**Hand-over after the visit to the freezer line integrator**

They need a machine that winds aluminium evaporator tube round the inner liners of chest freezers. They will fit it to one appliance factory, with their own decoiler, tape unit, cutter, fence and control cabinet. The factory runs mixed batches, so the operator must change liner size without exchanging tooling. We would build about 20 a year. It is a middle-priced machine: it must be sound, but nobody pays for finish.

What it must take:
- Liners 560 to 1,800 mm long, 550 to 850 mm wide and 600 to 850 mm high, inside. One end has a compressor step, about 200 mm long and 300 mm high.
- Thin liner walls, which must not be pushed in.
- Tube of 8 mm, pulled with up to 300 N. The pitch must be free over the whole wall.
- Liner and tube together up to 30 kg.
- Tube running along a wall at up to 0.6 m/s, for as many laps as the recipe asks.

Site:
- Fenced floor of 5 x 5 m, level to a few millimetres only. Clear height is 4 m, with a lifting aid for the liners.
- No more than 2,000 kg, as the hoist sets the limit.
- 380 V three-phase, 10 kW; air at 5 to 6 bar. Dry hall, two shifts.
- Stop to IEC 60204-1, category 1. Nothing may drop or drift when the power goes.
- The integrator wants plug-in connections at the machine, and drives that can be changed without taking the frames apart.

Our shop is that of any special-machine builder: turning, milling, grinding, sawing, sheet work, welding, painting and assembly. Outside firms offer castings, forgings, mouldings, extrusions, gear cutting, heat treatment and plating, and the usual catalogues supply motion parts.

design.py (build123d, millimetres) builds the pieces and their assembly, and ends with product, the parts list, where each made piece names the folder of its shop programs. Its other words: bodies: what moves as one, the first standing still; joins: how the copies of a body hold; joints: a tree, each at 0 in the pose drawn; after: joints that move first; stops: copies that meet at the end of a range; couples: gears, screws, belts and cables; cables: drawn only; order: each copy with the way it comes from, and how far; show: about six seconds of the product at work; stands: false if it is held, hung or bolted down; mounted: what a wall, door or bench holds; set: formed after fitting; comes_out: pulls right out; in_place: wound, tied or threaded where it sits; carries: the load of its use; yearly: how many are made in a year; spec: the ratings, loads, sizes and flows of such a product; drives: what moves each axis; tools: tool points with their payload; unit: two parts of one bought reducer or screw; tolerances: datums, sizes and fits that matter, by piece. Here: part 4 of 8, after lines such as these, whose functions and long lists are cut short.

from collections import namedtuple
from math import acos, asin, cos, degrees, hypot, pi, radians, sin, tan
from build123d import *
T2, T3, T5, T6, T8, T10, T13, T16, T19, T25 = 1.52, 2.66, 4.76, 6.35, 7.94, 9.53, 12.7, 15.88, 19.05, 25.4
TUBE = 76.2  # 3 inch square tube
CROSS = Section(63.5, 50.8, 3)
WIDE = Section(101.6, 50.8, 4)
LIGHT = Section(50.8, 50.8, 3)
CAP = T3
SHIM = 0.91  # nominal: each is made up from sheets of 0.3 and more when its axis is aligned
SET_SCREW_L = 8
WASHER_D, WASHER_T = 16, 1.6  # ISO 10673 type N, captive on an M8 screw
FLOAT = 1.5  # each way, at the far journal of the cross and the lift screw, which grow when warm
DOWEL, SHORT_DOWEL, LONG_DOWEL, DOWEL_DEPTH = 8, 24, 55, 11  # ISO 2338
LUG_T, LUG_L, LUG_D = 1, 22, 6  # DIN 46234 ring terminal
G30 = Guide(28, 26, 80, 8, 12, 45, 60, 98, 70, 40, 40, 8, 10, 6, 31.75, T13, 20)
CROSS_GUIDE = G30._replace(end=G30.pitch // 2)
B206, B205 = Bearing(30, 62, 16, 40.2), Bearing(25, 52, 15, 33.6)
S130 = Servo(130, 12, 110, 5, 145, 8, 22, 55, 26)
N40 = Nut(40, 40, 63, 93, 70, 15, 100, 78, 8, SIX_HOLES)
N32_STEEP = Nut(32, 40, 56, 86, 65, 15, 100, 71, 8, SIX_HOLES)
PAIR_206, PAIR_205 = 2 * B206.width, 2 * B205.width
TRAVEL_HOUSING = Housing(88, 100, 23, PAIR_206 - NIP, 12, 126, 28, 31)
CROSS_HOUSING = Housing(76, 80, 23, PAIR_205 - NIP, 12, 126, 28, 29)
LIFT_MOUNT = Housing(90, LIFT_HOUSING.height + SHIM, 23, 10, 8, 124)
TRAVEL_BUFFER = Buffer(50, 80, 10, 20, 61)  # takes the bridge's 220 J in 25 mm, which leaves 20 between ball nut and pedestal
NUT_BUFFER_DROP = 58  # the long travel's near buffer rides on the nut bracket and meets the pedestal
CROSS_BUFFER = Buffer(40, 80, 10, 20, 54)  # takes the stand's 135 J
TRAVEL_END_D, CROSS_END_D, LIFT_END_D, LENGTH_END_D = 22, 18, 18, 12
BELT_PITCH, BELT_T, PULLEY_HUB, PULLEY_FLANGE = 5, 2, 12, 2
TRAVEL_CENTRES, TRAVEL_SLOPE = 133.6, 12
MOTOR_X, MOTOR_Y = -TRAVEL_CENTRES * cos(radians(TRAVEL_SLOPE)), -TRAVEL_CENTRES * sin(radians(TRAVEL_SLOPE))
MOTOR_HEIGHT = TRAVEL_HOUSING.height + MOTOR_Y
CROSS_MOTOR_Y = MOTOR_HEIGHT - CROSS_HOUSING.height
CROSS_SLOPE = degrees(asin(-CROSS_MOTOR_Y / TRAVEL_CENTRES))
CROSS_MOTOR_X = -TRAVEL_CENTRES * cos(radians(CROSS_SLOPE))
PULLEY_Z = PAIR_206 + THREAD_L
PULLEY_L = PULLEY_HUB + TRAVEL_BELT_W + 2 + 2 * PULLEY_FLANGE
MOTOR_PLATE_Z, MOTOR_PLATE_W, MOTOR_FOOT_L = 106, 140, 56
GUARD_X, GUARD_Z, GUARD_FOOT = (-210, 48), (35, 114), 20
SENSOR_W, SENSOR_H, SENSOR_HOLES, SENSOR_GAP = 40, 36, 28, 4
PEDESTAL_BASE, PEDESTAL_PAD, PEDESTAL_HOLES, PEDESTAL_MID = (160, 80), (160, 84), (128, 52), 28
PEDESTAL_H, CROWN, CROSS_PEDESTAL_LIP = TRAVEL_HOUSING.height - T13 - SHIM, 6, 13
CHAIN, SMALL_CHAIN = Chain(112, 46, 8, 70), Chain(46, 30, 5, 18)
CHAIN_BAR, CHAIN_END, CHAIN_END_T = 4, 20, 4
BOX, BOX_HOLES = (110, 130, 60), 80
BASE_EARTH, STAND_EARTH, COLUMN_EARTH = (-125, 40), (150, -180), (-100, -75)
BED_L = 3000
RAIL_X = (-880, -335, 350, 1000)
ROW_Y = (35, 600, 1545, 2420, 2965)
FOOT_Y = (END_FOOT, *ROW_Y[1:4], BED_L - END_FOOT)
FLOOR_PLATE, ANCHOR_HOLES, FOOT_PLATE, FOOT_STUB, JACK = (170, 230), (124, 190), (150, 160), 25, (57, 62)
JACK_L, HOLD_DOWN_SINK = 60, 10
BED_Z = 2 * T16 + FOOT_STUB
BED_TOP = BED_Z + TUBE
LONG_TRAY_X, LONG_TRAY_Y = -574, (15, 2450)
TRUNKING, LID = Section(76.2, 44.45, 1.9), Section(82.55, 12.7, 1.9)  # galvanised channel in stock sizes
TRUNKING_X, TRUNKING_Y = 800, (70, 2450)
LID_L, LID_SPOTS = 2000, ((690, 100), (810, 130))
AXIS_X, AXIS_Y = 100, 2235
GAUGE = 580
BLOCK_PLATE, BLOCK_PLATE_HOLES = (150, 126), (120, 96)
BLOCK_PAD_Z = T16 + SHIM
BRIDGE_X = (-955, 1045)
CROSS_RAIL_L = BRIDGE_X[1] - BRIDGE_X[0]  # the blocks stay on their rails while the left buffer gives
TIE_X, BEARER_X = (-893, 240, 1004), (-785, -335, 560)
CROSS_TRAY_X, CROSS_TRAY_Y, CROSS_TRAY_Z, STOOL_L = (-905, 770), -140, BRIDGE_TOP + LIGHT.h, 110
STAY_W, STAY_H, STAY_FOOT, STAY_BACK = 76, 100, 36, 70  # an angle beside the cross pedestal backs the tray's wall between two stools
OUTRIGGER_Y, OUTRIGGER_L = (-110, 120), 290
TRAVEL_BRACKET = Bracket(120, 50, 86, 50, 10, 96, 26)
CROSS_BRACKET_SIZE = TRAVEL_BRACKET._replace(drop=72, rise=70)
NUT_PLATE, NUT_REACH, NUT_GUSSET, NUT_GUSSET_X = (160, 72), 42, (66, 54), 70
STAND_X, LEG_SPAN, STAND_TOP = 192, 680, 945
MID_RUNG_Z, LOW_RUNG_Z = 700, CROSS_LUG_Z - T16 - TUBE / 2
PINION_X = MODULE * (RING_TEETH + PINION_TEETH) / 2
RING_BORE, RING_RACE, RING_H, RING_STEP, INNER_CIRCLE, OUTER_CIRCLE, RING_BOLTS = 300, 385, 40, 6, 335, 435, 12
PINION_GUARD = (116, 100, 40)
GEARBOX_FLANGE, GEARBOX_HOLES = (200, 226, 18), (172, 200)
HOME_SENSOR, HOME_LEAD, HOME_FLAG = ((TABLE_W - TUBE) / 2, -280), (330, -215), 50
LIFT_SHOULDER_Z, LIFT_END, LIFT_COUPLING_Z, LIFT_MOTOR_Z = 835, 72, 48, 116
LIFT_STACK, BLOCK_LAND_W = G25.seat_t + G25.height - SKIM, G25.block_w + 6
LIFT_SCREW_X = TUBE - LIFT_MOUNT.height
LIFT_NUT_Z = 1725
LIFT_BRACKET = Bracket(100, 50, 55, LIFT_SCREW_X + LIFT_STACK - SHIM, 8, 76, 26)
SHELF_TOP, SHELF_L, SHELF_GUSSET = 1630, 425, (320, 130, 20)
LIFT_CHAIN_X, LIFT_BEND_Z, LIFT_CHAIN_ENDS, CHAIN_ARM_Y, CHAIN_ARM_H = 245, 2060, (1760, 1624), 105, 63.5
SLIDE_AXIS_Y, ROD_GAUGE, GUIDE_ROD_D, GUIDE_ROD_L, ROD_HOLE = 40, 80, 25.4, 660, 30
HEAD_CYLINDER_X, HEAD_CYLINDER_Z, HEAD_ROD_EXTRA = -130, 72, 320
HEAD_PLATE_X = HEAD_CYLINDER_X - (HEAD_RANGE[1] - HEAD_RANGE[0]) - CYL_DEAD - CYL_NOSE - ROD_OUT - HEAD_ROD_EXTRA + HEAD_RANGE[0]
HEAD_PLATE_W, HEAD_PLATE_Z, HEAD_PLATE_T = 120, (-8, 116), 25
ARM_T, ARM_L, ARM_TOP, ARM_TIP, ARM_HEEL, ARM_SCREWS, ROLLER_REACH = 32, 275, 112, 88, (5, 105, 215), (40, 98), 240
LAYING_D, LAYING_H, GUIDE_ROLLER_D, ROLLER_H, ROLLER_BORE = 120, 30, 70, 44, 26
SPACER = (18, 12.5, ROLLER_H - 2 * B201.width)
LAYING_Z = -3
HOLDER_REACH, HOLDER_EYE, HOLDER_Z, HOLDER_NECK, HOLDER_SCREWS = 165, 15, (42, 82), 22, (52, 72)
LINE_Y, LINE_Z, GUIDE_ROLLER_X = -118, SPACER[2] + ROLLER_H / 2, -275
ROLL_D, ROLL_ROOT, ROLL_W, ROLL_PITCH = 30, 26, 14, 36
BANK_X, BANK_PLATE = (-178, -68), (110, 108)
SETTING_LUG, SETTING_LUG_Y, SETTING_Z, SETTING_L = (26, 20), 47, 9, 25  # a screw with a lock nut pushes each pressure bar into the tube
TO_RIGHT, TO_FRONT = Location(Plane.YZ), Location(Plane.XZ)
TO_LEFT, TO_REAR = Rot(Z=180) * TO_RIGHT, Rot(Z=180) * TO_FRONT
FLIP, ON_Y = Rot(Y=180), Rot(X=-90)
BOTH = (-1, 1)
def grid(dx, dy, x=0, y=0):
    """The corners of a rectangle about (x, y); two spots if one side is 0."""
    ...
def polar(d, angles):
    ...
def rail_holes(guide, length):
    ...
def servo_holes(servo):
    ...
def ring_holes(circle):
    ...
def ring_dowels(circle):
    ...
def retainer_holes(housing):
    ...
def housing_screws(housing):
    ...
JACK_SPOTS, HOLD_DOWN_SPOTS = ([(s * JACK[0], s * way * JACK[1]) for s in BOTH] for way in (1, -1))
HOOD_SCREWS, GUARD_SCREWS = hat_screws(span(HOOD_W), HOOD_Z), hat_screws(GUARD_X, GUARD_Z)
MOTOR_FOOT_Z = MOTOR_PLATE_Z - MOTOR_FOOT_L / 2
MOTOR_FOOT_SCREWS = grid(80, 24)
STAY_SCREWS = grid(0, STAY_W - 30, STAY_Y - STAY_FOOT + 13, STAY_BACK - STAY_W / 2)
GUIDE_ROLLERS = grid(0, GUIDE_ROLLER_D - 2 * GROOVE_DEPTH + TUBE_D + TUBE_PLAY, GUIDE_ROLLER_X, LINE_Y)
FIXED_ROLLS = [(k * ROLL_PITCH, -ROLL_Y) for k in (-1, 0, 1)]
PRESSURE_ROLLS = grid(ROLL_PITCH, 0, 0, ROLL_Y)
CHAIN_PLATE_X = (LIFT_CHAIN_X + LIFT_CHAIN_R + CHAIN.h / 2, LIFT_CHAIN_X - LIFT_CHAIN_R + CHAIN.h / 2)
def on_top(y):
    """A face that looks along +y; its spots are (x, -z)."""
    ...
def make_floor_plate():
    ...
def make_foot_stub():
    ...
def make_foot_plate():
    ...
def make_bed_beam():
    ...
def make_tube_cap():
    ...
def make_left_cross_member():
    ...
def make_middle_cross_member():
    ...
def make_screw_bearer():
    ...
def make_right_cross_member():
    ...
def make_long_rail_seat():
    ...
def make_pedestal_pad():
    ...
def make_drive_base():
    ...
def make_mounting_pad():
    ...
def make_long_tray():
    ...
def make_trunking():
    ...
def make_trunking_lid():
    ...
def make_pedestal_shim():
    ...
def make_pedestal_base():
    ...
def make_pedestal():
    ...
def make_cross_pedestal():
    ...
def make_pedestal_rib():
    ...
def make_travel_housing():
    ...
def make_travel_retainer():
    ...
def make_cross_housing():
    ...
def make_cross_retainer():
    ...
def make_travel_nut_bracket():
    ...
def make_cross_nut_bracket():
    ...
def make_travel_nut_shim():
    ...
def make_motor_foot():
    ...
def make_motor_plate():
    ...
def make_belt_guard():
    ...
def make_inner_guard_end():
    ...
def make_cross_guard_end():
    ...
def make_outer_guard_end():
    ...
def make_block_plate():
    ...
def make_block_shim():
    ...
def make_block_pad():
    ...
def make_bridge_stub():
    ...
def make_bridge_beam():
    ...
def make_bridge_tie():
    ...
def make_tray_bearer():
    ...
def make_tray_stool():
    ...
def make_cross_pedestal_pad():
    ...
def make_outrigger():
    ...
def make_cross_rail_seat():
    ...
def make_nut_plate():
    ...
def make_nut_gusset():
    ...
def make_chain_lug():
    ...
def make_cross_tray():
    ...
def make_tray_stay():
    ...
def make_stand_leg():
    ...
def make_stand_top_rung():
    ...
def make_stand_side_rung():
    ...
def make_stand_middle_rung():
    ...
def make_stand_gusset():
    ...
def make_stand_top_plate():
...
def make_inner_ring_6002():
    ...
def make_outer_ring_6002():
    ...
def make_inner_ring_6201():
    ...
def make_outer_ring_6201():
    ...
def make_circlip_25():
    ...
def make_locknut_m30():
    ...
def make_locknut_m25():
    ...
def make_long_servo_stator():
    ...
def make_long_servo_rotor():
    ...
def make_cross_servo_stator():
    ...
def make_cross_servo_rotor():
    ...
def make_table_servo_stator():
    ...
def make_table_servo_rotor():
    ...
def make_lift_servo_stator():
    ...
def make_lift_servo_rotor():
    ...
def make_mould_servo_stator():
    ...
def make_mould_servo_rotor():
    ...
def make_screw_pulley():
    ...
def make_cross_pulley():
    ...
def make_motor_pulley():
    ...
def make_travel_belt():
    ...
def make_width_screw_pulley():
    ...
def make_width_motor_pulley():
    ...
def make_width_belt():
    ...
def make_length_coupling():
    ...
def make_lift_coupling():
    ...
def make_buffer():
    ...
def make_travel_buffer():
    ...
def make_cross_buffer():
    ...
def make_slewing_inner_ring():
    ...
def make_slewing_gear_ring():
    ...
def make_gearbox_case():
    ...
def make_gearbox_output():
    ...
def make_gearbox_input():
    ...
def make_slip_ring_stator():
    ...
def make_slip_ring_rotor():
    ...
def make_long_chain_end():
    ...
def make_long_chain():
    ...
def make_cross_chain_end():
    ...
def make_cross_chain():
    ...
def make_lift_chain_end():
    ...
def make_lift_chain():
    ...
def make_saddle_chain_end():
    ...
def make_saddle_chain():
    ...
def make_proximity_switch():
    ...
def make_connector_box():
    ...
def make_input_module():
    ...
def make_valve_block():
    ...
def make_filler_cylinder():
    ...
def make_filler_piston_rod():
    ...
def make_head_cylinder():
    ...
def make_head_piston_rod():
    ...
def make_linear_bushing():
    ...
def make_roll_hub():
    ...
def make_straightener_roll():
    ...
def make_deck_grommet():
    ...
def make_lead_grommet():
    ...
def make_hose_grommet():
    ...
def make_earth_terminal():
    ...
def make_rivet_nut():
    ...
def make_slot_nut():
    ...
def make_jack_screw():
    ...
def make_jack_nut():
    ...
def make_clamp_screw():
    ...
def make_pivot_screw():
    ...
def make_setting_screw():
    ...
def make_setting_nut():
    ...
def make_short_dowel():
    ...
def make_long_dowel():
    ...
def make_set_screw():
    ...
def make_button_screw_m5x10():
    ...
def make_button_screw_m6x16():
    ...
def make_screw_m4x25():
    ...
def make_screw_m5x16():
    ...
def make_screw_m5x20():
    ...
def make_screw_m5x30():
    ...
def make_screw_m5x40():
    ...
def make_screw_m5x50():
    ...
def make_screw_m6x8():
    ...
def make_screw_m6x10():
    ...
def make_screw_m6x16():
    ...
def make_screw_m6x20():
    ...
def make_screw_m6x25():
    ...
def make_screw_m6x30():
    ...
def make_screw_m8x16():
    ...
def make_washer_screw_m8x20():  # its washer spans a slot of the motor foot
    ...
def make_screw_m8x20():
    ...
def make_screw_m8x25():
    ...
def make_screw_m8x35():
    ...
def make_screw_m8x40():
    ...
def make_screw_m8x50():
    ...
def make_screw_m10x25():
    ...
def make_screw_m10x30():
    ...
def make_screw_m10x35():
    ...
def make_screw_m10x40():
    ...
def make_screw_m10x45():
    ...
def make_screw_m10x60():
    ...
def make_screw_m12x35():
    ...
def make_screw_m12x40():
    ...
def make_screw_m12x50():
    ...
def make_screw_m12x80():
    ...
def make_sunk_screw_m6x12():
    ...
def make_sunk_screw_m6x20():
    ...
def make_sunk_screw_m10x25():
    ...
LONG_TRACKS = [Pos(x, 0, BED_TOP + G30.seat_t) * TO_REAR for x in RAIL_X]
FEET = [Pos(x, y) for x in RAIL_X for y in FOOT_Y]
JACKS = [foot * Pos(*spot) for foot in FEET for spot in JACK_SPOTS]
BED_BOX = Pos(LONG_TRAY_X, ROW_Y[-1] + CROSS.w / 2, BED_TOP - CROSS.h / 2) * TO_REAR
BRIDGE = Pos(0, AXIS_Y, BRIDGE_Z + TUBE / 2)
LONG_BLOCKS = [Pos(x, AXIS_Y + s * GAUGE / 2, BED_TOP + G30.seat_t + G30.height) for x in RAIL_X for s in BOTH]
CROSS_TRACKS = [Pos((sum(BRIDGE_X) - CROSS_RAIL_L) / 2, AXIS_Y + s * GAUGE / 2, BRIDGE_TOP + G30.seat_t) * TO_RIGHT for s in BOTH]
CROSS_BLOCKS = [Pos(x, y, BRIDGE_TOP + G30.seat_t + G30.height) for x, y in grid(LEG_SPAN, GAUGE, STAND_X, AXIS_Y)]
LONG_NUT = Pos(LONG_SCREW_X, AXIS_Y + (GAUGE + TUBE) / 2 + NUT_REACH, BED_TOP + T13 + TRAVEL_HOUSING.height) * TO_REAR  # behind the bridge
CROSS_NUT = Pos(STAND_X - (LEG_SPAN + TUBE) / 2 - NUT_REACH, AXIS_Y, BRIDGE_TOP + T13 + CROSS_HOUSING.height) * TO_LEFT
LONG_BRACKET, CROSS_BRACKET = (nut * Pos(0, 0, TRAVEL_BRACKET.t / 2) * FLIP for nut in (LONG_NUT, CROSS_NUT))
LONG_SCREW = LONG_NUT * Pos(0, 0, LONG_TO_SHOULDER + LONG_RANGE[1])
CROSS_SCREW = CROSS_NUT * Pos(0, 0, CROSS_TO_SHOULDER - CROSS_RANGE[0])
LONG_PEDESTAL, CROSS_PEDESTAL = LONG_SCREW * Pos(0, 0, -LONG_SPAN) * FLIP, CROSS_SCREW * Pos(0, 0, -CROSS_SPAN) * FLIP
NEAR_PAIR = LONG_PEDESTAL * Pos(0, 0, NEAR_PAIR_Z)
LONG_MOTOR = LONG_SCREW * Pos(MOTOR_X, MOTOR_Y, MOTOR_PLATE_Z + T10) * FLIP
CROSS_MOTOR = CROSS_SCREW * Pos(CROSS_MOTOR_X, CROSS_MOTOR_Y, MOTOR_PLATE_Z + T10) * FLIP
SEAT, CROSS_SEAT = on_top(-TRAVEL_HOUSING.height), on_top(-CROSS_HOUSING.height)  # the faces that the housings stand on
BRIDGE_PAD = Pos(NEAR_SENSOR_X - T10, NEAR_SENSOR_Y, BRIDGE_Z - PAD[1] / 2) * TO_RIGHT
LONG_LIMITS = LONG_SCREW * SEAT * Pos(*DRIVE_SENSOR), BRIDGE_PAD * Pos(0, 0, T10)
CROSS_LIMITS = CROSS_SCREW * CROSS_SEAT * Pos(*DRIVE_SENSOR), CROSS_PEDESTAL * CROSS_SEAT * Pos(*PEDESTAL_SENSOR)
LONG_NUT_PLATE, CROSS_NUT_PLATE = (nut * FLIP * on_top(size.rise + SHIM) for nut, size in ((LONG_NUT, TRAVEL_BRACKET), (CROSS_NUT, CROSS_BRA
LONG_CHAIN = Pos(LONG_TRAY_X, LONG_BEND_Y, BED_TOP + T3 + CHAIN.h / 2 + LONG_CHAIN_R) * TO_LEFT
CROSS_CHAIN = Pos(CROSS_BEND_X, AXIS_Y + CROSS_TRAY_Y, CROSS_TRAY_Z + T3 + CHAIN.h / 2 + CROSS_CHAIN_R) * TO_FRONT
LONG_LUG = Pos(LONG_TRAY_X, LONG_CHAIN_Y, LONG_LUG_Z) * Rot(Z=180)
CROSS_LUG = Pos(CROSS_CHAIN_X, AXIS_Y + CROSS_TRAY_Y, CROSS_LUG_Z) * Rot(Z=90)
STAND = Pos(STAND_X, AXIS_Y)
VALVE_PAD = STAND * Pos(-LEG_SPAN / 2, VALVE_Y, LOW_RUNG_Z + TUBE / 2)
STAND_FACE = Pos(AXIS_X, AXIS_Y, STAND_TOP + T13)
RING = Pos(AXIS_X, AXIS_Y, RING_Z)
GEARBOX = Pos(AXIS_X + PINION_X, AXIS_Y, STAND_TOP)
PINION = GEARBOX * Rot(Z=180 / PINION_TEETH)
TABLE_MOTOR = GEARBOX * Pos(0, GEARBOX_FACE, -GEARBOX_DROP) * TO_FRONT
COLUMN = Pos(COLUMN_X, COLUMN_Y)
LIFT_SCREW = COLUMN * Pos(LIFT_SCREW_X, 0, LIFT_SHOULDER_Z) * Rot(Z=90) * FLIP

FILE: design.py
LIFT_SEAT = on_top(-LIFT_MOUNT.height)  # the face of the column's bearing plates
LIFT_MOTOR = LIFT_SCREW * Pos(0, 0, LIFT_MOTOR_Z) * FLIP
LIFT_NUT = COLUMN * Pos(LIFT_SCREW_X, 0, LIFT_NUT_Z - LIFT_BRACKET.t / 2) * Rot(Z=90)
LIFT_CHAIN = COLUMN * Pos(LIFT_CHAIN_X, 0, LIFT_BEND_Z) * TO_FRONT * Rot(Z=90)
HANGER, CHAIN_PLATE = (COLUMN * Pos(x, 0, z) * TO_RIGHT for x, z in zip(CHAIN_PLATE_X, LIFT_CHAIN_ENDS))

HEAD = COLUMN * Pos(-LIFT_STACK - T16, 0, SHELF_TOP)
BANKS = (HEAD * Pos(BANK_X[0], LINE_Y) * Rot(Z=180), HEAD * Pos(BANK_X[1], LINE_Y - LINE_Z, LINE_Z) * TO_REAR)
ROLLS = [bank * Pos(x, y, LINE_Z - ROLL_W / 2) for bank in BANKS for x, y in FIXED_ROLLS + PRESSURE_ROLLS]
SETTINGS = [bank * Pos(0, 0, SETTING_Z) * TO_REAR for bank in BANKS]
HEAD_CYLINDER = HEAD * Pos(HEAD_CYLINDER_X, SLIDE_AXIS_Y, HEAD_CYLINDER_Z) * TO_LEFT
HEAD_PLATE = HEAD * Pos(HEAD_PLATE_X, SLIDE_AXIS_Y) * TO_LEFT
NEAR_ROLLER, FAR_ROLLER = (HEAD * Pos(x, y, SPACER[2]) for x, y in GUIDE_ROLLERS)
LAYING_ROLLER = HEAD * Pos(HEAD_PLATE_X - HEAD_PLATE_T - ROLLER_REACH, SLIDE_AXIS_Y, LAYING_Z + LAYING_H) * FLIP
HOLDER = HEAD * Pos(HEAD_PLATE_X - HEAD_PLATE_T - HOLDER_REACH, SLIDE_AXIS_Y - ARM_T / 2) * TO_LEFT

# Earth terminals of bed, bridge, stand and column, each on bare metal under a screw of its own
EARTHS = (LONG_SCREW * SEAT * Pos(*BASE_EARTH) * Rot(Z=180), CROSS_SCREW * CROSS_SEAT * Pos(*BASE_EARTH) * Rot(Z=90),
          STAND_FACE * Pos(*STAND_EARTH, -T13) * Rot(X=180), LIFT_SCREW * LIFT_SEAT * Pos(*COLUMN_EARTH, -T13) * FLIP * Rot(Z=-90))


def over(frame, spots, z=0):
    """Places at the spots of a face, z above it."""
    return [frame * Pos(x, y, z) for x, y in spots]


def rail_screws(tracks, guide, length):
    return [track * Pos(0, guide.h - guide.sink, z) * ON_Y for track in tracks for z in rail_holes(guide, length)]


if __name__ == "__main__":
    floor_plate = make_floor_plate()
    foot_stub = make_foot_stub()
    foot_plate = make_foot_plate()
    bed_beam = make_bed_beam()
    tube_cap_piece = make_tube_cap()
    left_cross_member = make_left_cross_member()
    middle_cross_member = make_middle_cross_member()
    screw_bearer = make_screw_bearer()
    right_cross_member = make_right_cross_member()
    long_rail_seat = make_long_rail_seat()
    pedestal_pad = make_pedestal_pad()
    drive_base = make_drive_base()
    mounting_pad = make_mounting_pad()
    long_tray = make_long_tray()
    trunking = make_trunking()
    trunking_lid = make_trunking_lid()
    pedestal_shim = make_pedestal_shim()
    pedestal_base = make_pedestal_base()
    pedestal = make_pedestal()
    cross_pedestal = make_cross_pedestal()
    pedestal_rib = make_pedestal_rib()
    travel_housing = make_travel_housing()
    travel_retainer = make_travel_retainer()
    cross_housing = make_cross_housing()
    cross_retainer = make_cross_retainer()
    travel_nut_bracket = make_travel_nut_bracket()
    cross_nut_bracket = make_cross_nut_bracket()
    travel_nut_shim = make_travel_nut_shim()
    motor_foot = make_motor_foot()
    motor_plate = make_motor_plate()
    belt_guard = make_belt_guard()
    inner_guard_end = make_inner_guard_end()
    cross_guard_end = make_cross_guard_end()
    outer_guard_end = make_outer_guard_end()
    block_plate = make_block_plate()
    block_shim = make_block_shim()
    block_pad = make_block_pad()
    bridge_stub = make_bridge_stub()
    bridge_beam = make_bridge_beam()
    bridge_tie = make_bridge_tie()
    tray_bearer = make_tray_bearer()
    tray_stool = make_tray_stool()
    cross_pedestal_pad = make_cross_pedestal_pad()
    outrigger = make_outrigger()
    cross_rail_seat = make_cross_rail_seat()
    nut_plate = make_nut_plate()
    nut_gusset = make_nut_gusset()
    chain_lug = make_chain_lug()
    cross_tray = make_cross_tray()
    tray_stay = make_tray_stay()
    stand_leg = make_stand_leg()
    stand_top_rung = make_stand_top_rung()
    stand_side_rung = make_stand_side_rung()
    stand_middle_rung = make_stand_middle_rung()
    stand_gusset = make_stand_gusset()
    stand_top_plate = make_stand_top_plate()
    pinion = make_pinion()
    pinion_guard = make_pinion_guard()
    end_washer = make_end_washer()
    hub_plate = make_hub_plate()
    home_flag = make_home_flag()
    table_side_tube = make_table_side_tube()
    table_cross_tube = make_table_cross_tube()
    table_cap = make_table_cap()
    table_pad = make_table_pad()
    deck = make_deck()
    riser_tab = make_riser_tab()
    riser = make_riser()
    riser_cap = make_riser_cap()
    length_rail_seat = make_length_rail_seat()
    length_housing = make_length_housing()
    length_motor_mount = make_length_motor_mount()
    length_nut_bracket = make_length_nut_bracket()
    length_guard = make_length_guard()
    motor_hood = make_motor_hood()
    hood_end = make_hood_end()
    saddle = make_saddle()
    belt_cover = make_belt_cover()
    cover_end = make_cover_end()
    pulley_guard = make_pulley_guard()
    pulley_guard_cheek = make_pulley_guard_cheek()
    switch_flag = make_switch_flag()
    width_rail_seat = make_width_rail_seat()
    short_rail_seat = make_short_rail_seat()
    width_housing = make_width_housing()
    width_nut_bracket = make_width_nut_bracket()
    width_motor_plate = make_width_motor_plate()
    slide_plate = make_slide_plate()
    mirrored_slide_plate = make_mirrored_slide_plate()
    packer = make_packer()
    front_post_foot = make_front_post_foot()
    outer_post_tube = make_outer_post_tube()
    inner_post_tube = make_inner_post_tube()
    post_rung = make_post_rung()
    post_sill = make_post_sill()
    post_cap = make_post_cap()
    facing = make_facing()
    rear_post_foot = make_rear_post_foot()
    left_rear_post = make_left_rear_post()
    right_rear_post = make_right_rear_post()
    left_short_post = make_left_short_post()
    right_short_post = make_right_short_post()
    post_rib = make_post_rib()
    short_facing = make_short_facing()
    step_plate = make_step_plate()
    tube_clamp = make_tube_clamp()
    filler_leg = make_filler_leg()
    filler_beam = make_filler_beam()
    filler_stop = make_filler_stop()
    filler_cylinder_eye = make_filler_cylinder_eye()
    filler_rail_seat = make_filler_rail_seat()
    liner_rest = make_liner_rest()
    filler_plate = make_filler_plate()
    filler_lug = make_filler_lug()
    filler_upright = make_filler_upright()
    filler_rung = make_filler_rung()
    slim_cap = make_slim_cap()
    column_pad = make_column_pad()
    column_upright = make_column_upright()
    column_leg = make_column_leg()
    column_strut = make_column_strut()
    column_base_rung = make_column_base_rung()
    column_lower_rung = make_column_lower_rung()
    column_upper_rung = make_column_upper_rung()
    column_top_rung = make_column_top_rung()
    column_cross_rung = make_column_cross_rung()
    column_front_rung = make_column_front_rung()
    lift_rail_seat = make_lift_rail_seat()
    lower_bearing_plate = make_lower_bearing_plate()
    upper_bearing_plate = make_upper_bearing_plate()
    stop_lug = make_stop_lug()
    chain_stub = make_chain_stub()
    chain_hanger = make_chain_hanger()
    lift_housing = make_lift_housing()
    lift_housing_shim = make_lift_housing_shim()
    lift_retainer = make_lift_retainer()
    lift_motor_mount = make_lift_motor_mount()
    lift_nut_bracket = make_lift_nut_bracket()
    lift_nut_shim = make_lift_nut_shim()
    lift_guard = make_lift_guard()
    guard_post = make_guard_post()
    guard_post_foot = make_guard_post_foot()
    back_plate = make_back_plate()
    shelf = make_shelf()
    shelf_gusset = make_shelf_gusset()
    head_cylinder_eye = make_head_cylinder_eye()
    bank_plate = make_bank_plate()
    setting_lug = make_setting_lug()
    entry_bush = make_entry_bush()
    chain_arm = make_chain_arm()
    chain_plate = make_chain_plate()
    fixed_roll_bar = make_fixed_roll_bar()
    pressure_roll_bar = make_pressure_roll_bar()
    roll_spacer = make_roll_spacer()
    roller_spacer = make_roller_spacer()
    short_roller_spacer = make_short_roller_spacer()
    guide_roller = make_guide_roller()
    laying_roller = make_laying_roller()
    guide_rod = make_guide_rod()
    head_plate = make_head_plate()
    roller_arm = make_roller_arm()
    nozzle_holder = make_nozzle_holder()
    tube_nozzle = make_tube_nozzle()
    long_rail = make_long_rail()
    cross_rail = make_cross_rail()
    rail_cap = make_rail_cap()
    block_30 = make_block_30()
    lift_rail = make_lift_rail()
    block_25 = make_block_25()
    rail_clamp = make_rail_clamp()
    length_rail = make_length_rail()
    width_rail = make_width_rail()
    filler_rail = make_filler_rail()
    block_20 = make_block_20()
    long_screw = make_long_screw()
    cross_screw = make_cross_screw()
    travel_nut = make_travel_nut()
    cross_nut = make_cross_nut()
    lift_screw = make_lift_screw()
    lift_nut = make_lift_nut()
    length_screw = make_length_screw()
    length_nut = make_length_nut()
    width_screw = make_width_screw()
    width_nut = make_width_nut()
    inner_ring_7206 = make_inner_ring_7206()
    outer_ring_7206 = make_outer_ring_7206()
    inner_ring_7205 = make_inner_ring_7205()
    outer_ring_7205 = make_outer_ring_7205()
    inner_ring_6205 = make_inner_ring_6205()
    outer_ring_6205 = make_outer_ring_6205()
    inner_ring_6003 = make_inner_ring_6003()
    outer_ring_6003 = make_outer_ring_6003()
    inner_ring_6002 = make_inner_ring_6002()
    outer_ring_6002 = make_outer_ring_6002()
    inner_ring_6201 = make_inner_ring_6201()
    outer_ring_6201 = make_outer_ring_6201()
    circlip_25 = make_circlip_25()
    locknut_m30 = make_locknut_m30()
    locknut_m25 = make_locknut_m25()
    long_servo_stator = make_long_servo_stator()
    long_servo_rotor = make_long_servo_rotor()
    cross_servo_stator = make_cross_servo_stator()
    cross_servo_rotor = make_cross_servo_rotor()
    table_servo_stator = make_table_servo_stator()
    table_servo_rotor = make_table_servo_rotor()
    lift_servo_stator = make_lift_servo_stator()
    lift_servo_rotor = make_lift_servo_rotor()
    mould_servo_stator = make_mould_servo_stator()
    mould_servo_rotor = make_mould_servo_rotor()
    screw_pulley = make_screw_pulley()
    cross_pulley = make_cross_pulley()
    motor_pulley = make_motor_pulley()
    travel_belt = make_travel_belt()
    width_screw_pulley = make_width_screw_pulley()
    width_motor_pulley = make_width_motor_pulley()
    width_belt = make_width_belt()

    length_coupling = make_length_coupling()
    lift_coupling = make_lift_coupling()
    buffer = make_buffer()
    travel_buffer = make_travel_buffer()
    cross_buffer = make_cross_buffer()
    slewing_inner_ring = make_slewing_inner_ring()
    slewing_gear_ring = make_slewing_gear_ring()
    gearbox_case = make_gearbox_case()
    gearbox_output = make_gearbox_output()
    gearbox_input = make_gearbox_input()
    slip_ring_stator = make_slip_ring_stator()
    slip_ring_rotor = make_slip_ring_rotor()
    long_chain_end = make_long_chain_end()
    long_chain = make_long_chain()
    cross_chain_end = make_cross_chain_end()
    cross_chain = make_cross_chain()
    lift_chain_end = make_lift_chain_end()
    lift_chain = make_lift_chain()
    saddle_chain_end = make_saddle_chain_end()
    saddle_chain = make_saddle_chain()
    proximity_switch = make_proximity_switch()
    connector_box = make_connector_box()
    input_module = make_input_module()
    valve_block = make_valve_block()
    filler_cylinder = make_filler_cylinder()
    filler_piston_rod = make_filler_piston_rod()
    head_cylinder = make_head_cylinder()
    head_piston_rod = make_head_piston_rod()
    linear_bushing = make_linear_bushing()
    roll_hub = make_roll_hub()
    straightener_roll = make_straightener_roll()
    deck_grommet = make_deck_grommet()
    lead_grommet = make_lead_grommet()
    hose_grommet = make_hose_grommet()
    earth_terminal = make_earth_terminal()
    rivet_nut = make_rivet_nut()
    slot_nut = make_slot_nut()
    jack_screw = make_jack_screw()
    jack_nut = make_jack_nut()
    clamp_screw = make_clamp_screw()
    pivot_screw = make_pivot_screw()
    setting_screw = make_setting_screw()
    setting_nut = make_setting_nut()
    short_dowel = make_short_dowel()
    long_dowel = make_long_dowel()
    set_screw = make_set_screw()
    button_screw_m5x10 = make_button_screw_m5x10()
    button_screw_m6x16 = make_button_screw_m6x16()
    screw_m4x25 = make_screw_m4x25()
    screw_m5x16 = make_screw_m5x16()
    screw_m5x20 = make_screw_m5x20()
    screw_m5x30 = make_screw_m5x30()
    screw_m5x40 = make_screw_m5x40()
    screw_m5x50 = make_screw_m5x50()
    screw_m6x8 = make_screw_m6x8()
    screw_m6x10 = make_screw_m6x10()
    screw_m6x16 = make_screw_m6x16()
    screw_m6x20 = make_screw_m6x20()
    screw_m6x25 = make_screw_m6x25()
    screw_m6x30 = make_screw_m6x30()
    screw_m8x16 = make_screw_m8x16()
    washer_screw_m8x20 = make_washer_screw_m8x20()
    screw_m8x20 = make_screw_m8x20()
    screw_m8x25 = make_screw_m8x25()
    screw_m8x35 = make_screw_m8x35()
    screw_m8x40 = make_screw_m8x40()
    screw_m8x50 = make_screw_m8x50()
    screw_m10x25 = make_screw_m10x25()
    screw_m10x30 = make_screw_m10x30()
    screw_m10x35 = make_screw_m10x35()
    screw_m10x40 = make_screw_m10x40()
    screw_m10x45 = make_screw_m10x45()
    screw_m10x60 = make_screw_m10x60()
    screw_m12x35 = make_screw_m12x35()
    screw_m12x40 = make_screw_m12x40()
    screw_m12x50 = make_screw_m12x50()
    screw_m12x80 = make_screw_m12x80()
    sunk_screw_m6x12 = make_sunk_screw_m6x12()
    sunk_screw_m6x20 = make_sunk_screw_m6x20()
    sunk_screw_m10x25 = make_sunk_screw_m10x25()
    assembly = Compound(children=[
        # bed
        *[foot * floor_plate for foot in FEET],  # Floor plate
        *[foot * Pos(0, 0, T16) * foot_stub for foot in FEET],  # Foot stub
        *[foot * Pos(0, 0, T16 + FOOT_STUB) * foot_plate for foot in FEET],  # Foot plate
        *[Pos(x, CAP, BED_Z + TUBE / 2) * TO_REAR * bed_beam for x in RAIL_X],  # Bed beam
        *[Pos(x, y, BED_Z + TUBE / 2) * way * tube_cap_piece for y, way in ((CAP, TO_FRONT), (BED_L - CAP, TO_REAR)) for x in RAIL_X],  # Tube cap
        *[Pos(RAIL_X[0] + TUBE / 2, y, BED_TOP - CROSS.h / 2) * TO_RIGHT * left_cross_member for y in ROW_Y],  # Left cross member
        *[Pos(RAIL_X[1] + TUBE / 2, y, BED_TOP - CROSS.h / 2) * TO_RIGHT * middle_cross_member for y in (ROW_Y[0], *ROW_Y[2:4])],  # Middle cross member
        *[Pos(RAIL_X[1] + TUBE / 2, y, BED_TOP - WIDE.h / 2) * TO_RIGHT * screw_bearer for y in (FOOT_Y[1], FOOT_Y[4])],  # Screw bearer
        *[Pos(RAIL_X[2] + TUBE / 2, y, BED_TOP - CROSS.h / 2) * TO_RIGHT * right_cross_member for y in ROW_Y],  # Right cross member
        *[track * long_rail_seat for track in LONG_TRACKS],  # Long rail seat
        LONG_PEDESTAL * SEAT * Pos(0, 0, -T13) * pedestal_pad,  # Pedestal pad-1
        LONG_SCREW * SEAT * Pos(0, 0, -T13) * drive_base,  # Drive base-1
        BED_BOX * mounting_pad,  # Mounting pad-1
        *[jack * Pos(0, 0, BED_Z) * jack_nut for jack in JACKS],  # Jack nut
        *[jack * Pos(0, 0, T16 + JACK_L) * jack_screw for jack in JACKS],  # Jack screw
        *[at * screw_m10x45 for foot in FEET for at in over(foot, HOLD_DOWN_SPOTS, BED_Z - HOLD_DOWN_SINK)],  # Screw M10x45
        *[track * long_rail for track in LONG_TRACKS],  # Long rail
        *[at * screw_m8x25 for at in rail_screws(LONG_TRACKS, G30, BED_L)],  # Screw M8x25
        *[at * rail_cap for at in rail_screws(LONG_TRACKS, G30, BED_L)],  # Rail cap
        *[top * Pos(0, 0, -G30.height) * TO_REAR * block_30 for top in LONG_BLOCKS[::2]],  # Block 30
        *[top * Pos(0, 0, -G30.height) * TO_REAR * block_30 for top in LONG_BLOCKS[1::2]],  # Block 30
        *[top * block_plate for top in LONG_BLOCKS],  # Block plate
        *[at * screw_m8x16 for top in LONG_BLOCKS for at in over(top, grid(G30.across, G30.along), T16 - 9)],  # Screw M8x16
        BED_BOX * Pos(0, 0, T10) * connector_box,  # Connector box-1
        *[at * screw_m5x20 for at in over(BED_BOX, grid(BOX_HOLES, 0), T10 + 12)],  # Screw M5x20
        *[at * rivet_nut for y in ROW_Y[:4] for at in over(Pos(LONG_TRAY_X, y), grid(CHAIN.holes, 0), BED_TOP)],  # Rivet nut
        *[Pos(TRUNKING_X, y, BED_TOP) * rivet_nut for y in ROW_Y[1:4]],  # Rivet nut
        Pos(LONG_TRAY_X, LONG_TRAY_Y[0], BED_TOP) * TO_REAR * long_tray,  # Long tray-1
        *[at * button_screw_m6x16 for y in ROW_Y[:3] for at in over(Pos(LONG_TRAY_X, y), grid(CHAIN.holes, 0), BED_TOP + T3)],  # Button screw M6x16
        Pos(TRUNKING_X, TRUNKING_Y[0], BED_TOP) * TO_REAR * trunking,  # Trunking-1
        *[at * button_screw_m6x16 for at in over(Pos(TRUNKING_X, 0), [(0, y) for y in ROW_Y[1:4]], BED_TOP + TRUNKING.wall)],  # Button screw M6x16
        *[Pos(x, y) * TO_REAR * trunking_lid for x, y in LID_SPOTS],  # Trunking lid
        # long travel drive
        *[limit * proximity_switch for limit in LONG_LIMITS],  # Proximity switch
        *[at * screw_m5x20 for limit in LONG_LIMITS for at in over(limit, grid(SENSOR_HOLES, 0), 12)],  # Screw M5x20
        LONG_PEDESTAL * SEAT * Pos(0, -PEDESTAL_MID) * pedestal_shim,  # Pedestal shim-1
        LONG_SCREW * long_screw,  # Long screw-1
        LONG_BRACKET * travel_nut,  # Travel nut-1
        LONG_BRACKET * travel_nut_bracket,  # Travel nut bracket-1
        *[at * screw_m8x25 for at in over(LONG_BRACKET * FLIP, polar(N40.circle, N40.angles), N40.flange_t)],  # Screw M8x25
        LONG_SCREW * travel_housing,  # Travel housing-1
        LONG_SCREW * Pos(0, -TRAVEL_BUFFER.drop, -TRAVEL_HOUSING.lip) * FLIP * travel_buffer,  # Travel buffer-1
        LONG_SCREW * inner_ring_7206,  # Inner ring 7206-1
        LONG_SCREW * outer_ring_7206,  # Outer ring 7206-1
        LONG_SCREW * Pos(0, 0, B206.width) * inner_ring_7206,  # Inner ring 7206-2
        LONG_SCREW * Pos(0, 0, B206.width) * outer_ring_7206,  # Outer ring 7206-2
        LONG_SCREW * Pos(0, 0, PAIR_206) * locknut_m30,  # Locknut M30-1
        LONG_SCREW * Pos(0, 0, PAIR_206) * travel_retainer,  # Travel retainer-1
        *[at * screw_m6x16 for at in over(LONG_SCREW, retainer_holes(TRAVEL_HOUSING), PAIR_206 + T6)],  # Screw M6x16
        LONG_SCREW * Pos(0, 0, PULLEY_Z) * screw_pulley,  # Screw pulley-1
        LONG_SCREW * Pos(0, TRAVEL_END_D / 2 + SET_SCREW_L, PULLEY_Z + PULLEY_HUB / 2) * ON_Y * set_screw,  # Set screw-1
        LONG_PEDESTAL * SEAT * Pos(0, -PEDESTAL_MID, SHIM) * pedestal_base,  # Pedestal base-1
        LONG_PEDESTAL * pedestal,  # Pedestal-1
        LONG_PEDESTAL * Pos(T10 / 2, -PEDESTAL_H, TRAVEL_HOUSING.seat) * Rot(Y=-90) * pedestal_rib,  # Pedestal rib-1
        LONG_BRACKET * Pos(0, -NUT_BUFFER_DROP, TRAVEL_BRACKET.t) * travel_buffer,  # Travel buffer-2
        NEAR_PAIR * inner_ring_7206,  # Inner ring 7206-3
        NEAR_PAIR * outer_ring_7206,  # Outer ring 7206-3
        NEAR_PAIR * Pos(0, 0, B206.width) * inner_ring_7206,  # Inner ring 7206-4
        NEAR_PAIR * Pos(0, 0, B206.width) * outer_ring_7206,  # Outer ring 7206-4
        NEAR_PAIR * Pos(0, 0, PAIR_206) * locknut_m30,  # Locknut M30-2
        *[at * screw_m12x35 for at in over(LONG_SCREW * SEAT, housing_screws(TRAVEL_HOUSING), TRAVEL_HOUSING.foot)],  # Screw M12x35
        *[at * screw_m10x25 for at in over(LONG_PEDESTAL * SEAT, grid(*PEDESTAL_HOLES, 0, -PEDESTAL_MID), SHIM + T13)],  # Screw M10x25
        LONG_SCREW * SEAT * Pos(MOTOR_X, -MOTOR_FOOT_Z) * motor_foot,  # Motor foot-1
        LONG_MOTOR * motor_plate,  # Motor plate-1
        *[LONG_MOTOR * Pos(s * (MOTOR_PLATE_W - T10) / 2 + T10 / 2, T10 - MOTOR_HEIGHT, T10) * Rot(Y=-90) * pedestal_rib for s in BOTH],  # Pedestal rib
        LONG_MOTOR * Rot(Z=90) * long_servo_stator,  # Long servo stator-1
        LONG_MOTOR * long_servo_rotor,  # Long servo rotor-1
        *[at * screw_m8x20 for at in over(LONG_MOTOR * FLIP, servo_holes(S130), S130.flange)],  # Screw M8x20
        LONG_SCREW * Pos(MOTOR_X, MOTOR_Y, PULLEY_Z + PULLEY_L + PULLEY_HUB) * FLIP * motor_pulley,  # Motor pulley-1
        LONG_SCREW * Pos(MOTOR_X, MOTOR_Y + S130.shaft / 2 + SET_SCREW_L, PULLEY_Z + PULLEY_L + PULLEY_HUB / 2) * ON_Y * set_screw,  # Set screw-2
        *[at * washer_screw_m8x20 for at in over(LONG_SCREW * SEAT * Pos(MOTOR_X, -MOTOR_FOOT_Z), MOTOR_FOOT_SCREWS, T10 + WASHER_T)],  # Washer screw M8x20
        LONG_SCREW * Pos(0, 0, PULLEY_Z + PULLEY_HUB + PULLEY_FLANGE + 1) * travel_belt,  # Travel belt-1
        LONG_SCREW * Pos(0, -TRAVEL_HOUSING.height, GUARD_Z[0]) * belt_guard,  # Belt guard-1
        LONG_SCREW * Pos(0, -TRAVEL_HOUSING.height, GUARD_Z[0] - T2) * inner_guard_end,  # Inner guard end-1
        LONG_SCREW * Pos(0, -TRAVEL_HOUSING.height, GUARD_Z[1]) * outer_guard_end,  # Outer guard end-1
        *[at * button_screw_m5x10 for at in over(LONG_SCREW * SEAT, GUARD_SCREWS, T2)],  # Button screw M5x10
        EARTHS[0] * earth_terminal,  # Earth terminal-1
        EARTHS[0] * Pos(0, 0, LUG_T) * screw_m6x10,  # Screw M6x10-1
        # bridge
        *[top * Pos(0, 0, T16) * block_shim for top in LONG_BLOCKS],  # Block shim
        LONG_NUT * on_top(TRAVEL_BRACKET.rise) * travel_nut_shim,  # Travel nut shim-1
        *[top * Pos(0, 0, BLOCK_PAD_Z) * block_pad for top in LONG_BLOCKS],  # Block pad
        *[top * Pos(0, 0, BLOCK_PAD_Z + T13) * bridge_stub for top in LONG_BLOCKS],  # Bridge stub
        *[BRIDGE * Pos(BRIDGE_X[0], s * GAUGE / 2) * TO_RIGHT * bridge_beam for s in BOTH],  # Bridge beam
        *[BRIDGE * Pos(x, (TUBE - GAUGE) / 2) * TO_REAR * bridge_tie for x in TIE_X],  # Bridge tie
        *[BRIDGE * Pos(x, (TUBE - GAUGE) / 2, (TUBE - LIGHT.h) / 2) * TO_REAR * tray_bearer for x in BEARER_X],  # Tray bearer
        *[BRIDGE * Pos(x, CROSS_TRAY_Y - STOOL_L / 2, (TUBE + LIGHT.h) / 2) * TO_REAR * tray_stool for x in BEARER_X],  # Tray stool
        *[BRIDGE * Pos(TIE_X[0] - TUBE / 2, y) * TO_LEFT * outrigger for y in OUTRIGGER_Y],  # Outrigger
        *[BRIDGE * Pos(x, s * GAUGE / 2) * way * tube_cap_piece for x, way in zip(BRIDGE_X, (TO_LEFT, TO_RIGHT)) for s in BOTH],  # Tube cap
        *[BRIDGE * Pos(TIE_X[0] - TUBE / 2 - OUTRIGGER_L, y) * TO_LEFT * tube_cap_piece for y in OUTRIGGER_Y],  # Tube cap
        *[track * cross_rail_seat for track in CROSS_TRACKS],  # Cross rail seat
        CROSS_PEDESTAL * CROSS_SEAT * Pos(0, 0, -T13) * cross_pedestal_pad,  # Cross pedestal pad-1
        CROSS_SCREW * CROSS_SEAT * Pos(0, 0, -T13) * drive_base,  # Drive base-2
        LONG_NUT_PLATE * nut_plate,  # Nut plate-1
        *[LONG_NUT_PLATE * Pos(s * NUT_GUSSET_X - T10 / 2, -NUT_REACH, T13) * TO_RIGHT * nut_gusset for s in BOTH],  # Nut gusset
        LONG_LUG * Pos(0, 0, -T16) * chain_lug,  # Chain lug-1
        BRIDGE_PAD * mounting_pad,  # Mounting pad-2
        *[at * screw_m10x25 for top in LONG_BLOCKS for at in over(top, grid(*BLOCK_PLATE_HOLES), BLOCK_PAD_Z + T13)],  # Screw M10x25
        *[at * screw_m10x25 for at in over(LONG_NUT * on_top(TRAVEL_BRACKET.rise), grid(TRAVEL_BRACKET.across, TRAVEL_BRACKET.along), SHIM + T13)],  # Screw M10x25
        LONG_CHAIN * long_chain_end,  # Long chain end-1
        LONG_CHAIN * long_chain,  # Long chain-1
        *[at * sunk_screw_m6x20 for at in over(Pos(LONG_TRAY_X, ROW_Y[3]), grid(CHAIN.holes, 0), BED_TOP + T3 + CHAIN_END_T)],  # Sunk screw M6x20
        *[at * sunk_screw_m6x12 for at in over(LONG_LUG, grid(CHAIN.holes, 0), CHAIN_END_T)],  # Sunk screw M6x12
        *[track * cross_rail for track in CROSS_TRACKS],  # Cross rail
        *[at * screw_m8x25 for at in rail_screws(CROSS_TRACKS, CROSS_GUIDE, CROSS_RAIL_L)],  # Screw M8x25
        *[at * rail_cap for at in rail_screws(CROSS_TRACKS, CROSS_GUIDE, CROSS_RAIL_L)],  # Rail cap
        *[top * Pos(0, 0, -G30.height) * TO_RIGHT * block_30 for top in CROSS_BLOCKS[:2]],  # Block 30
        *[top * Pos(0, 0, -G30.height) * TO_RIGHT * block_30 for top in CROSS_BLOCKS[2:]],  # Block 30
        *[top * block_plate for top in CROSS_BLOCKS],  # Block plate
        *[at * screw_m8x16 for top in CROSS_BLOCKS for at in over(top, grid(G30.across, G30.along), T16 - 9)],  # Screw M8x16
        *[at * rivet_nut for x in BEARER_X for at in over(Pos(x, AXIS_Y + CROSS_TRAY_Y), grid(0, CHAIN.holes), CROSS_TRAY_Z)],  # Rivet nut
        Pos(CROSS_TRAY_X[0], AXIS_Y + CROSS_TRAY_Y, CROSS_TRAY_Z) * TO_RIGHT * cross_tray,  # Cross tray-1
        *[at * button_screw_m6x16 for x in BEARER_X[1:] for at in over(Pos(x, AXIS_Y + CROSS_TRAY_Y), grid(0, CHAIN.holes), CROSS_TRAY_Z + T3)],  # Button screw M6x16
        # cross travel drive
        *[limit * proximity_switch for limit in CROSS_LIMITS],  # Proximity switch
        *[at * screw_m5x20 for limit in CROSS_LIMITS for at in over(limit, grid(SENSOR_HOLES, 0), 12)],  # Screw M5x20
        CROSS_PEDESTAL * CROSS_SEAT * Pos(0, -PEDESTAL_MID) * pedestal_shim,  # Pedestal shim-2
        CROSS_SCREW * cross_screw,  # Cross screw-1
        CROSS_BRACKET * cross_nut,  # Cross nut-1
        CROSS_BRACKET * cross_nut_bracket,  # Cross nut bracket-1
        *[at * screw_m8x25 for at in over(CROSS_BRACKET * FLIP, polar(N32_STEEP.circle, N32_STEEP.angles), N32_STEEP.flange_t)],  # Screw M8x25
        CROSS_SCREW * cross_housing,  # Cross housing-1
        CROSS_SCREW * Pos(0, -CROSS_BUFFER.drop, -CROSS_HOUSING.lip) * FLIP * cross_buffer,  # Cross buffer-1
        CROSS_SCREW * inner_ring_7205,  # Inner ring 7205-1
        CROSS_SCREW * outer_ring_7205,  # Outer ring 7205-1
        CROSS_SCREW * Pos(0, 0, B205.width) * inner_ring_7205,  # Inner ring 7205-2
        CROSS_SCREW * Pos(0, 0, B205.width) * outer_ring_7205,  # Outer ring 7205-2
        CROSS_SCREW * Pos(0, 0, PAIR_205) * locknut_m25,  # Locknut M25-1
        CROSS_SCREW * Pos(0, 0, PAIR_205) * cross_retainer,  # Cross retainer-1
        *[at * screw_m6x16 for at in over(CROSS_SCREW, retainer_holes(CROSS_HOUSING), PAIR_205 + T6)],  # Screw M6x16
        CROSS_SCREW * Pos(0, 0, PULLEY_Z) * cross_pulley,  # Cross pulley-1
        CROSS_SCREW * Pos(0, CROSS_END_D / 2 + SET_SCREW_L, PULLEY_Z + PULLEY_HUB / 2) * ON_Y * set_screw,  # Set screw-3
        CROSS_PEDESTAL * CROSS_SEAT * Pos(0, -PEDESTAL_MID, SHIM) * pedestal_base,  # Pedestal base-2
        CROSS_PEDESTAL * cross_pedestal,  # Cross pedestal-1
        CROSS_PEDESTAL * Pos(0, -CROSS_BUFFER.drop, -CROSS_PEDESTAL_LIP) * FLIP * cross_buffer,  # Cross buffer-2
        CROSS_PEDESTAL * inner_ring_6205,  # Inner ring 6205-1
        CROSS_PEDESTAL * outer_ring_6205,  # Outer ring 6205-1
        CROSS_PEDESTAL * Pos(0, 0, B205.width + FLOAT) * circlip_25,  # Circlip 25-1
        *[at * screw_m12x35 for at in over(CROSS_SCREW * CROSS_SEAT, housing_screws(CROSS_HOUSING), CROSS_HOUSING.foot)],  # Screw M12x35
        *[at * screw_m10x25 for at in over(CROSS_PEDESTAL * CROSS_SEAT, grid(*PEDESTAL_HOLES, 0, -PEDESTAL_MID), SHIM + T13)],  # Screw M10x25
        CROSS_SCREW * CROSS_SEAT * Pos(CROSS_MOTOR_X, -MOTOR_FOOT_Z) * motor_foot,  # Motor foot-2
        CROSS_MOTOR * motor_plate,  # Motor plate-2
        *[CROSS_MOTOR * Pos(s * (MOTOR_PLATE_W - T10) / 2 + T10 / 2, T10 - MOTOR_HEIGHT, T10) * Rot(Y=-90) * pedestal_rib for s in BOTH],  # Pedestal rib
        CROSS_MOTOR * Rot(Z=90) * cross_servo_stator,  # Cross servo stator-1
        CROSS_MOTOR * cross_servo_rotor,  # Cross servo rotor-1
        *[at * screw_m8x20 for at in over(CROSS_MOTOR * FLIP, servo_holes(S130), S130.flange)],  # Screw M8x20
        CROSS_SCREW * Pos(CROSS_MOTOR_X, CROSS_MOTOR_Y, PULLEY_Z + PULLEY_L + PULLEY_HUB) * FLIP * motor_pulley,  # Motor pulley-2
        CROSS_SCREW * Pos(CROSS_MOTOR_X, CROSS_MOTOR_Y + S130.shaft / 2 + SET_SCREW_L, PULLEY_Z + PULLEY_L + PULLEY_HUB / 2) * ON_Y * set_screw,  # Set screw-4
        *[at * washer_screw_m8x20 for at in over(CROSS_SCREW * CROSS_SEAT * Pos(MOTOR_X, -MOTOR_FOOT_Z), MOTOR_FOOT_SCREWS, T10 + WASHER_T)],  # Washer screw M8x20
        CROSS_SCREW * Pos(0, 0, PULLEY_Z + PULLEY_HUB + PULLEY_FLANGE + 1) * Rot(Z=CROSS_SLOPE - TRAVEL_SLOPE) * travel_belt,  # Travel belt-2
        CROSS_SCREW * Pos(0, -CROSS_HOUSING.height, GUARD_Z[0]) * belt_guard,  # Belt guard-2
        CROSS_SCREW * Pos(0, -CROSS_HOUSING.height, GUARD_Z[0] - T2) * cross_guard_end,  # Cross guard end-1
        CROSS_SCREW * Pos(0, -CROSS_HOUSING.height, GUARD_Z[1]) * outer_guard_end,  # Outer guard end-2
        *[at * button_screw_m5x10 for at in over(CROSS_SCREW * CROSS_SEAT, GUARD_SCREWS, T2)],  # Button screw M5x10
        EARTHS[1] * earth_terminal,  # Earth terminal-2
        EARTHS[1] * Pos(0, 0, LUG_T) * screw_m6x10,  # Screw M6x10-2
        CROSS_PEDESTAL * Pos(0, -CROSS_HOUSING.height, -STAY_BACK) * tray_stay,  # Tray stay-1
        *[at * screw_m6x10 for at in over(CROSS_PEDESTAL * CROSS_SEAT, STAY_SCREWS, T3)],  # Screw M6x10
        # stand and table drive
        *[top * Pos(0, 0, T16) * block_shim for top in CROSS_BLOCKS],  # Block shim
        CROSS_NUT * on_top(CROSS_BRACKET_SIZE.rise) * travel_nut_shim,  # Travel nut shim-2
        *[top * Pos(0, 0, BLOCK_PAD_Z) * block_pad for top in CROSS_BLOCKS],  # Block pad
        *[top * Pos(0, 0, BLOCK_PAD_Z + T13) * stand_leg for top in CROSS_BLOCKS],  # Stand leg
        *[STAND * Pos(s * LEG_SPAN / 2, (TUBE - GAUGE) / 2, LOW_RUNG_Z) * TO_REAR * stand_side_rung for s in BOTH],  # Stand side rung
        *[STAND * Pos((TUBE - LEG_SPAN) / 2, s * GAUGE / 2, MID_RUNG_Z) * TO_RIGHT * stand_middle_rung for s in BOTH],  # Stand middle rung
        *[STAND * Rot(Z=a) * Pos((TUBE - LEG_SPAN) / 2, (s * GAUGE - T6) / 2, MID_RUNG_Z - LIGHT.h / 2) * ON_Y * stand_gusset for a in (0, 180) for s in BOTH],  # Stand gusset
        CROSS_NUT_PLATE * nut_plate,  # Nut plate-2
        *[CROSS_NUT_PLATE * Pos(s * NUT_GUSSET_X - T10 / 2, -NUT_REACH, T13) * TO_RIGHT * nut_gusset for s in BOTH],  # Nut gusset
        CROSS_LUG * Pos(0, 0, -T16) * chain_lug,  # Chain lug-2
        VALVE_PAD * mounting_pad,  # Mounting pad-3
        *[STAND * Pos(s * LEG_SPAN / 2, (TUBE - GAUGE) / 2, STAND_TOP - TUBE / 2) * TO_REAR * stand_side_rung for s in BOTH],  # Stand side rung
        *[STAND * Pos((TUBE - LEG_SPAN) / 2, s * GAUGE / 2, STAND_TOP - TUBE / 2) * TO_RIGHT * stand_top_rung for s in BOTH],  # Stand top rung
        STAND_FACE * Pos(0, 0, -T13) * stand_top_plate,  # Stand top plate-1
        STAND_FACE * Pos(PINION_X + PINION_GUARD[0] / 2, 0) * Rot(Z=90) * pinion_guard,  # Pinion guard-1
        *[at * short_dowel for at in over(GEARBOX * FLIP, grid(0, GEARBOX_HOLES[1]), -DOWEL_DEPTH)],  # Short dowel
        GEARBOX * gearbox_case,  # Gearbox case-1
        PINION * gearbox_output,  # Gearbox output-1
        TABLE_MOTOR * gearbox_input,  # Gearbox input-1
        *[at * screw_m10x30 for at in over(GEARBOX * FLIP, grid(*GEARBOX_HOLES), GEARBOX_FLANGE[2])],  # Screw M10x30
        TABLE_MOTOR * Rot(Z=90) * table_servo_stator,  # Table servo stator-1
        TABLE_MOTOR * table_servo_rotor,  # Table servo rotor-1
        *[at * screw_m8x25 for at in over(TABLE_MOTOR * FLIP, servo_holes(S130), S130.flange)],  # Screw M8x25
        VALVE_PAD * Pos(0, 0, T10) * valve_block,  # Valve block-1

        *[at * screw_m5x20 for at in over(VALVE_PAD, grid(BOX_HOLES, 0), T10 + 12)],  # Screw M5x20
        EARTHS[2] * earth_terminal,  # Earth terminal-3
        EARTHS[2] * Pos(0, 0, LUG_T) * screw_m6x10,  # Screw M6x10-5
        STAND_FACE * Pos(*HOME_LEAD) * lead_grommet,  # Lead grommet-1
        *[at * screw_m10x25 for top in CROSS_BLOCKS for at in over(top, grid(*BLOCK_PLATE_HOLES), BLOCK_PAD_Z + T13)],  # Screw M10x25
        *[at * screw_m10x25 for at in over(CROSS_NUT * on_top(CROSS_BRACKET_SIZE.rise), grid(TRAVEL_BRACKET.across, TRAVEL_BRACKET.along), SHIM + T13)],  # Screw M10x25
        CROSS_CHAIN * cross_chain_end,  # Cross chain end-1
        CROSS_CHAIN * cross_chain,  # Cross chain-1
        *[at * sunk_screw_m6x20 for at in over(Pos(BEARER_X[0], AXIS_Y + CROSS_TRAY_Y), grid(0, CHAIN.holes), CROSS_TRAY_Z + T3 + CHAIN_END_T)],  # Sunk screw M6x20
        *[at * sunk_screw_m6x12 for at in over(CROSS_LUG, grid(CHAIN.holes, 0), CHAIN_END_T)],  # Sunk screw M6x12
        *[at * short_dowel for at in over(RING, ring_dowels(INNER_CIRCLE), -DOWEL_DEPTH)],  # Short dowel
        RING * slewing_inner_ring,  # Slewing inner ring-1
        RING * slewing_gear_ring,  # Slewing gear ring-1
        *[at * screw_m12x40 for at in over(RING, ring_holes(INNER_CIRCLE), RING_H - 12)],  # Screw M12x40
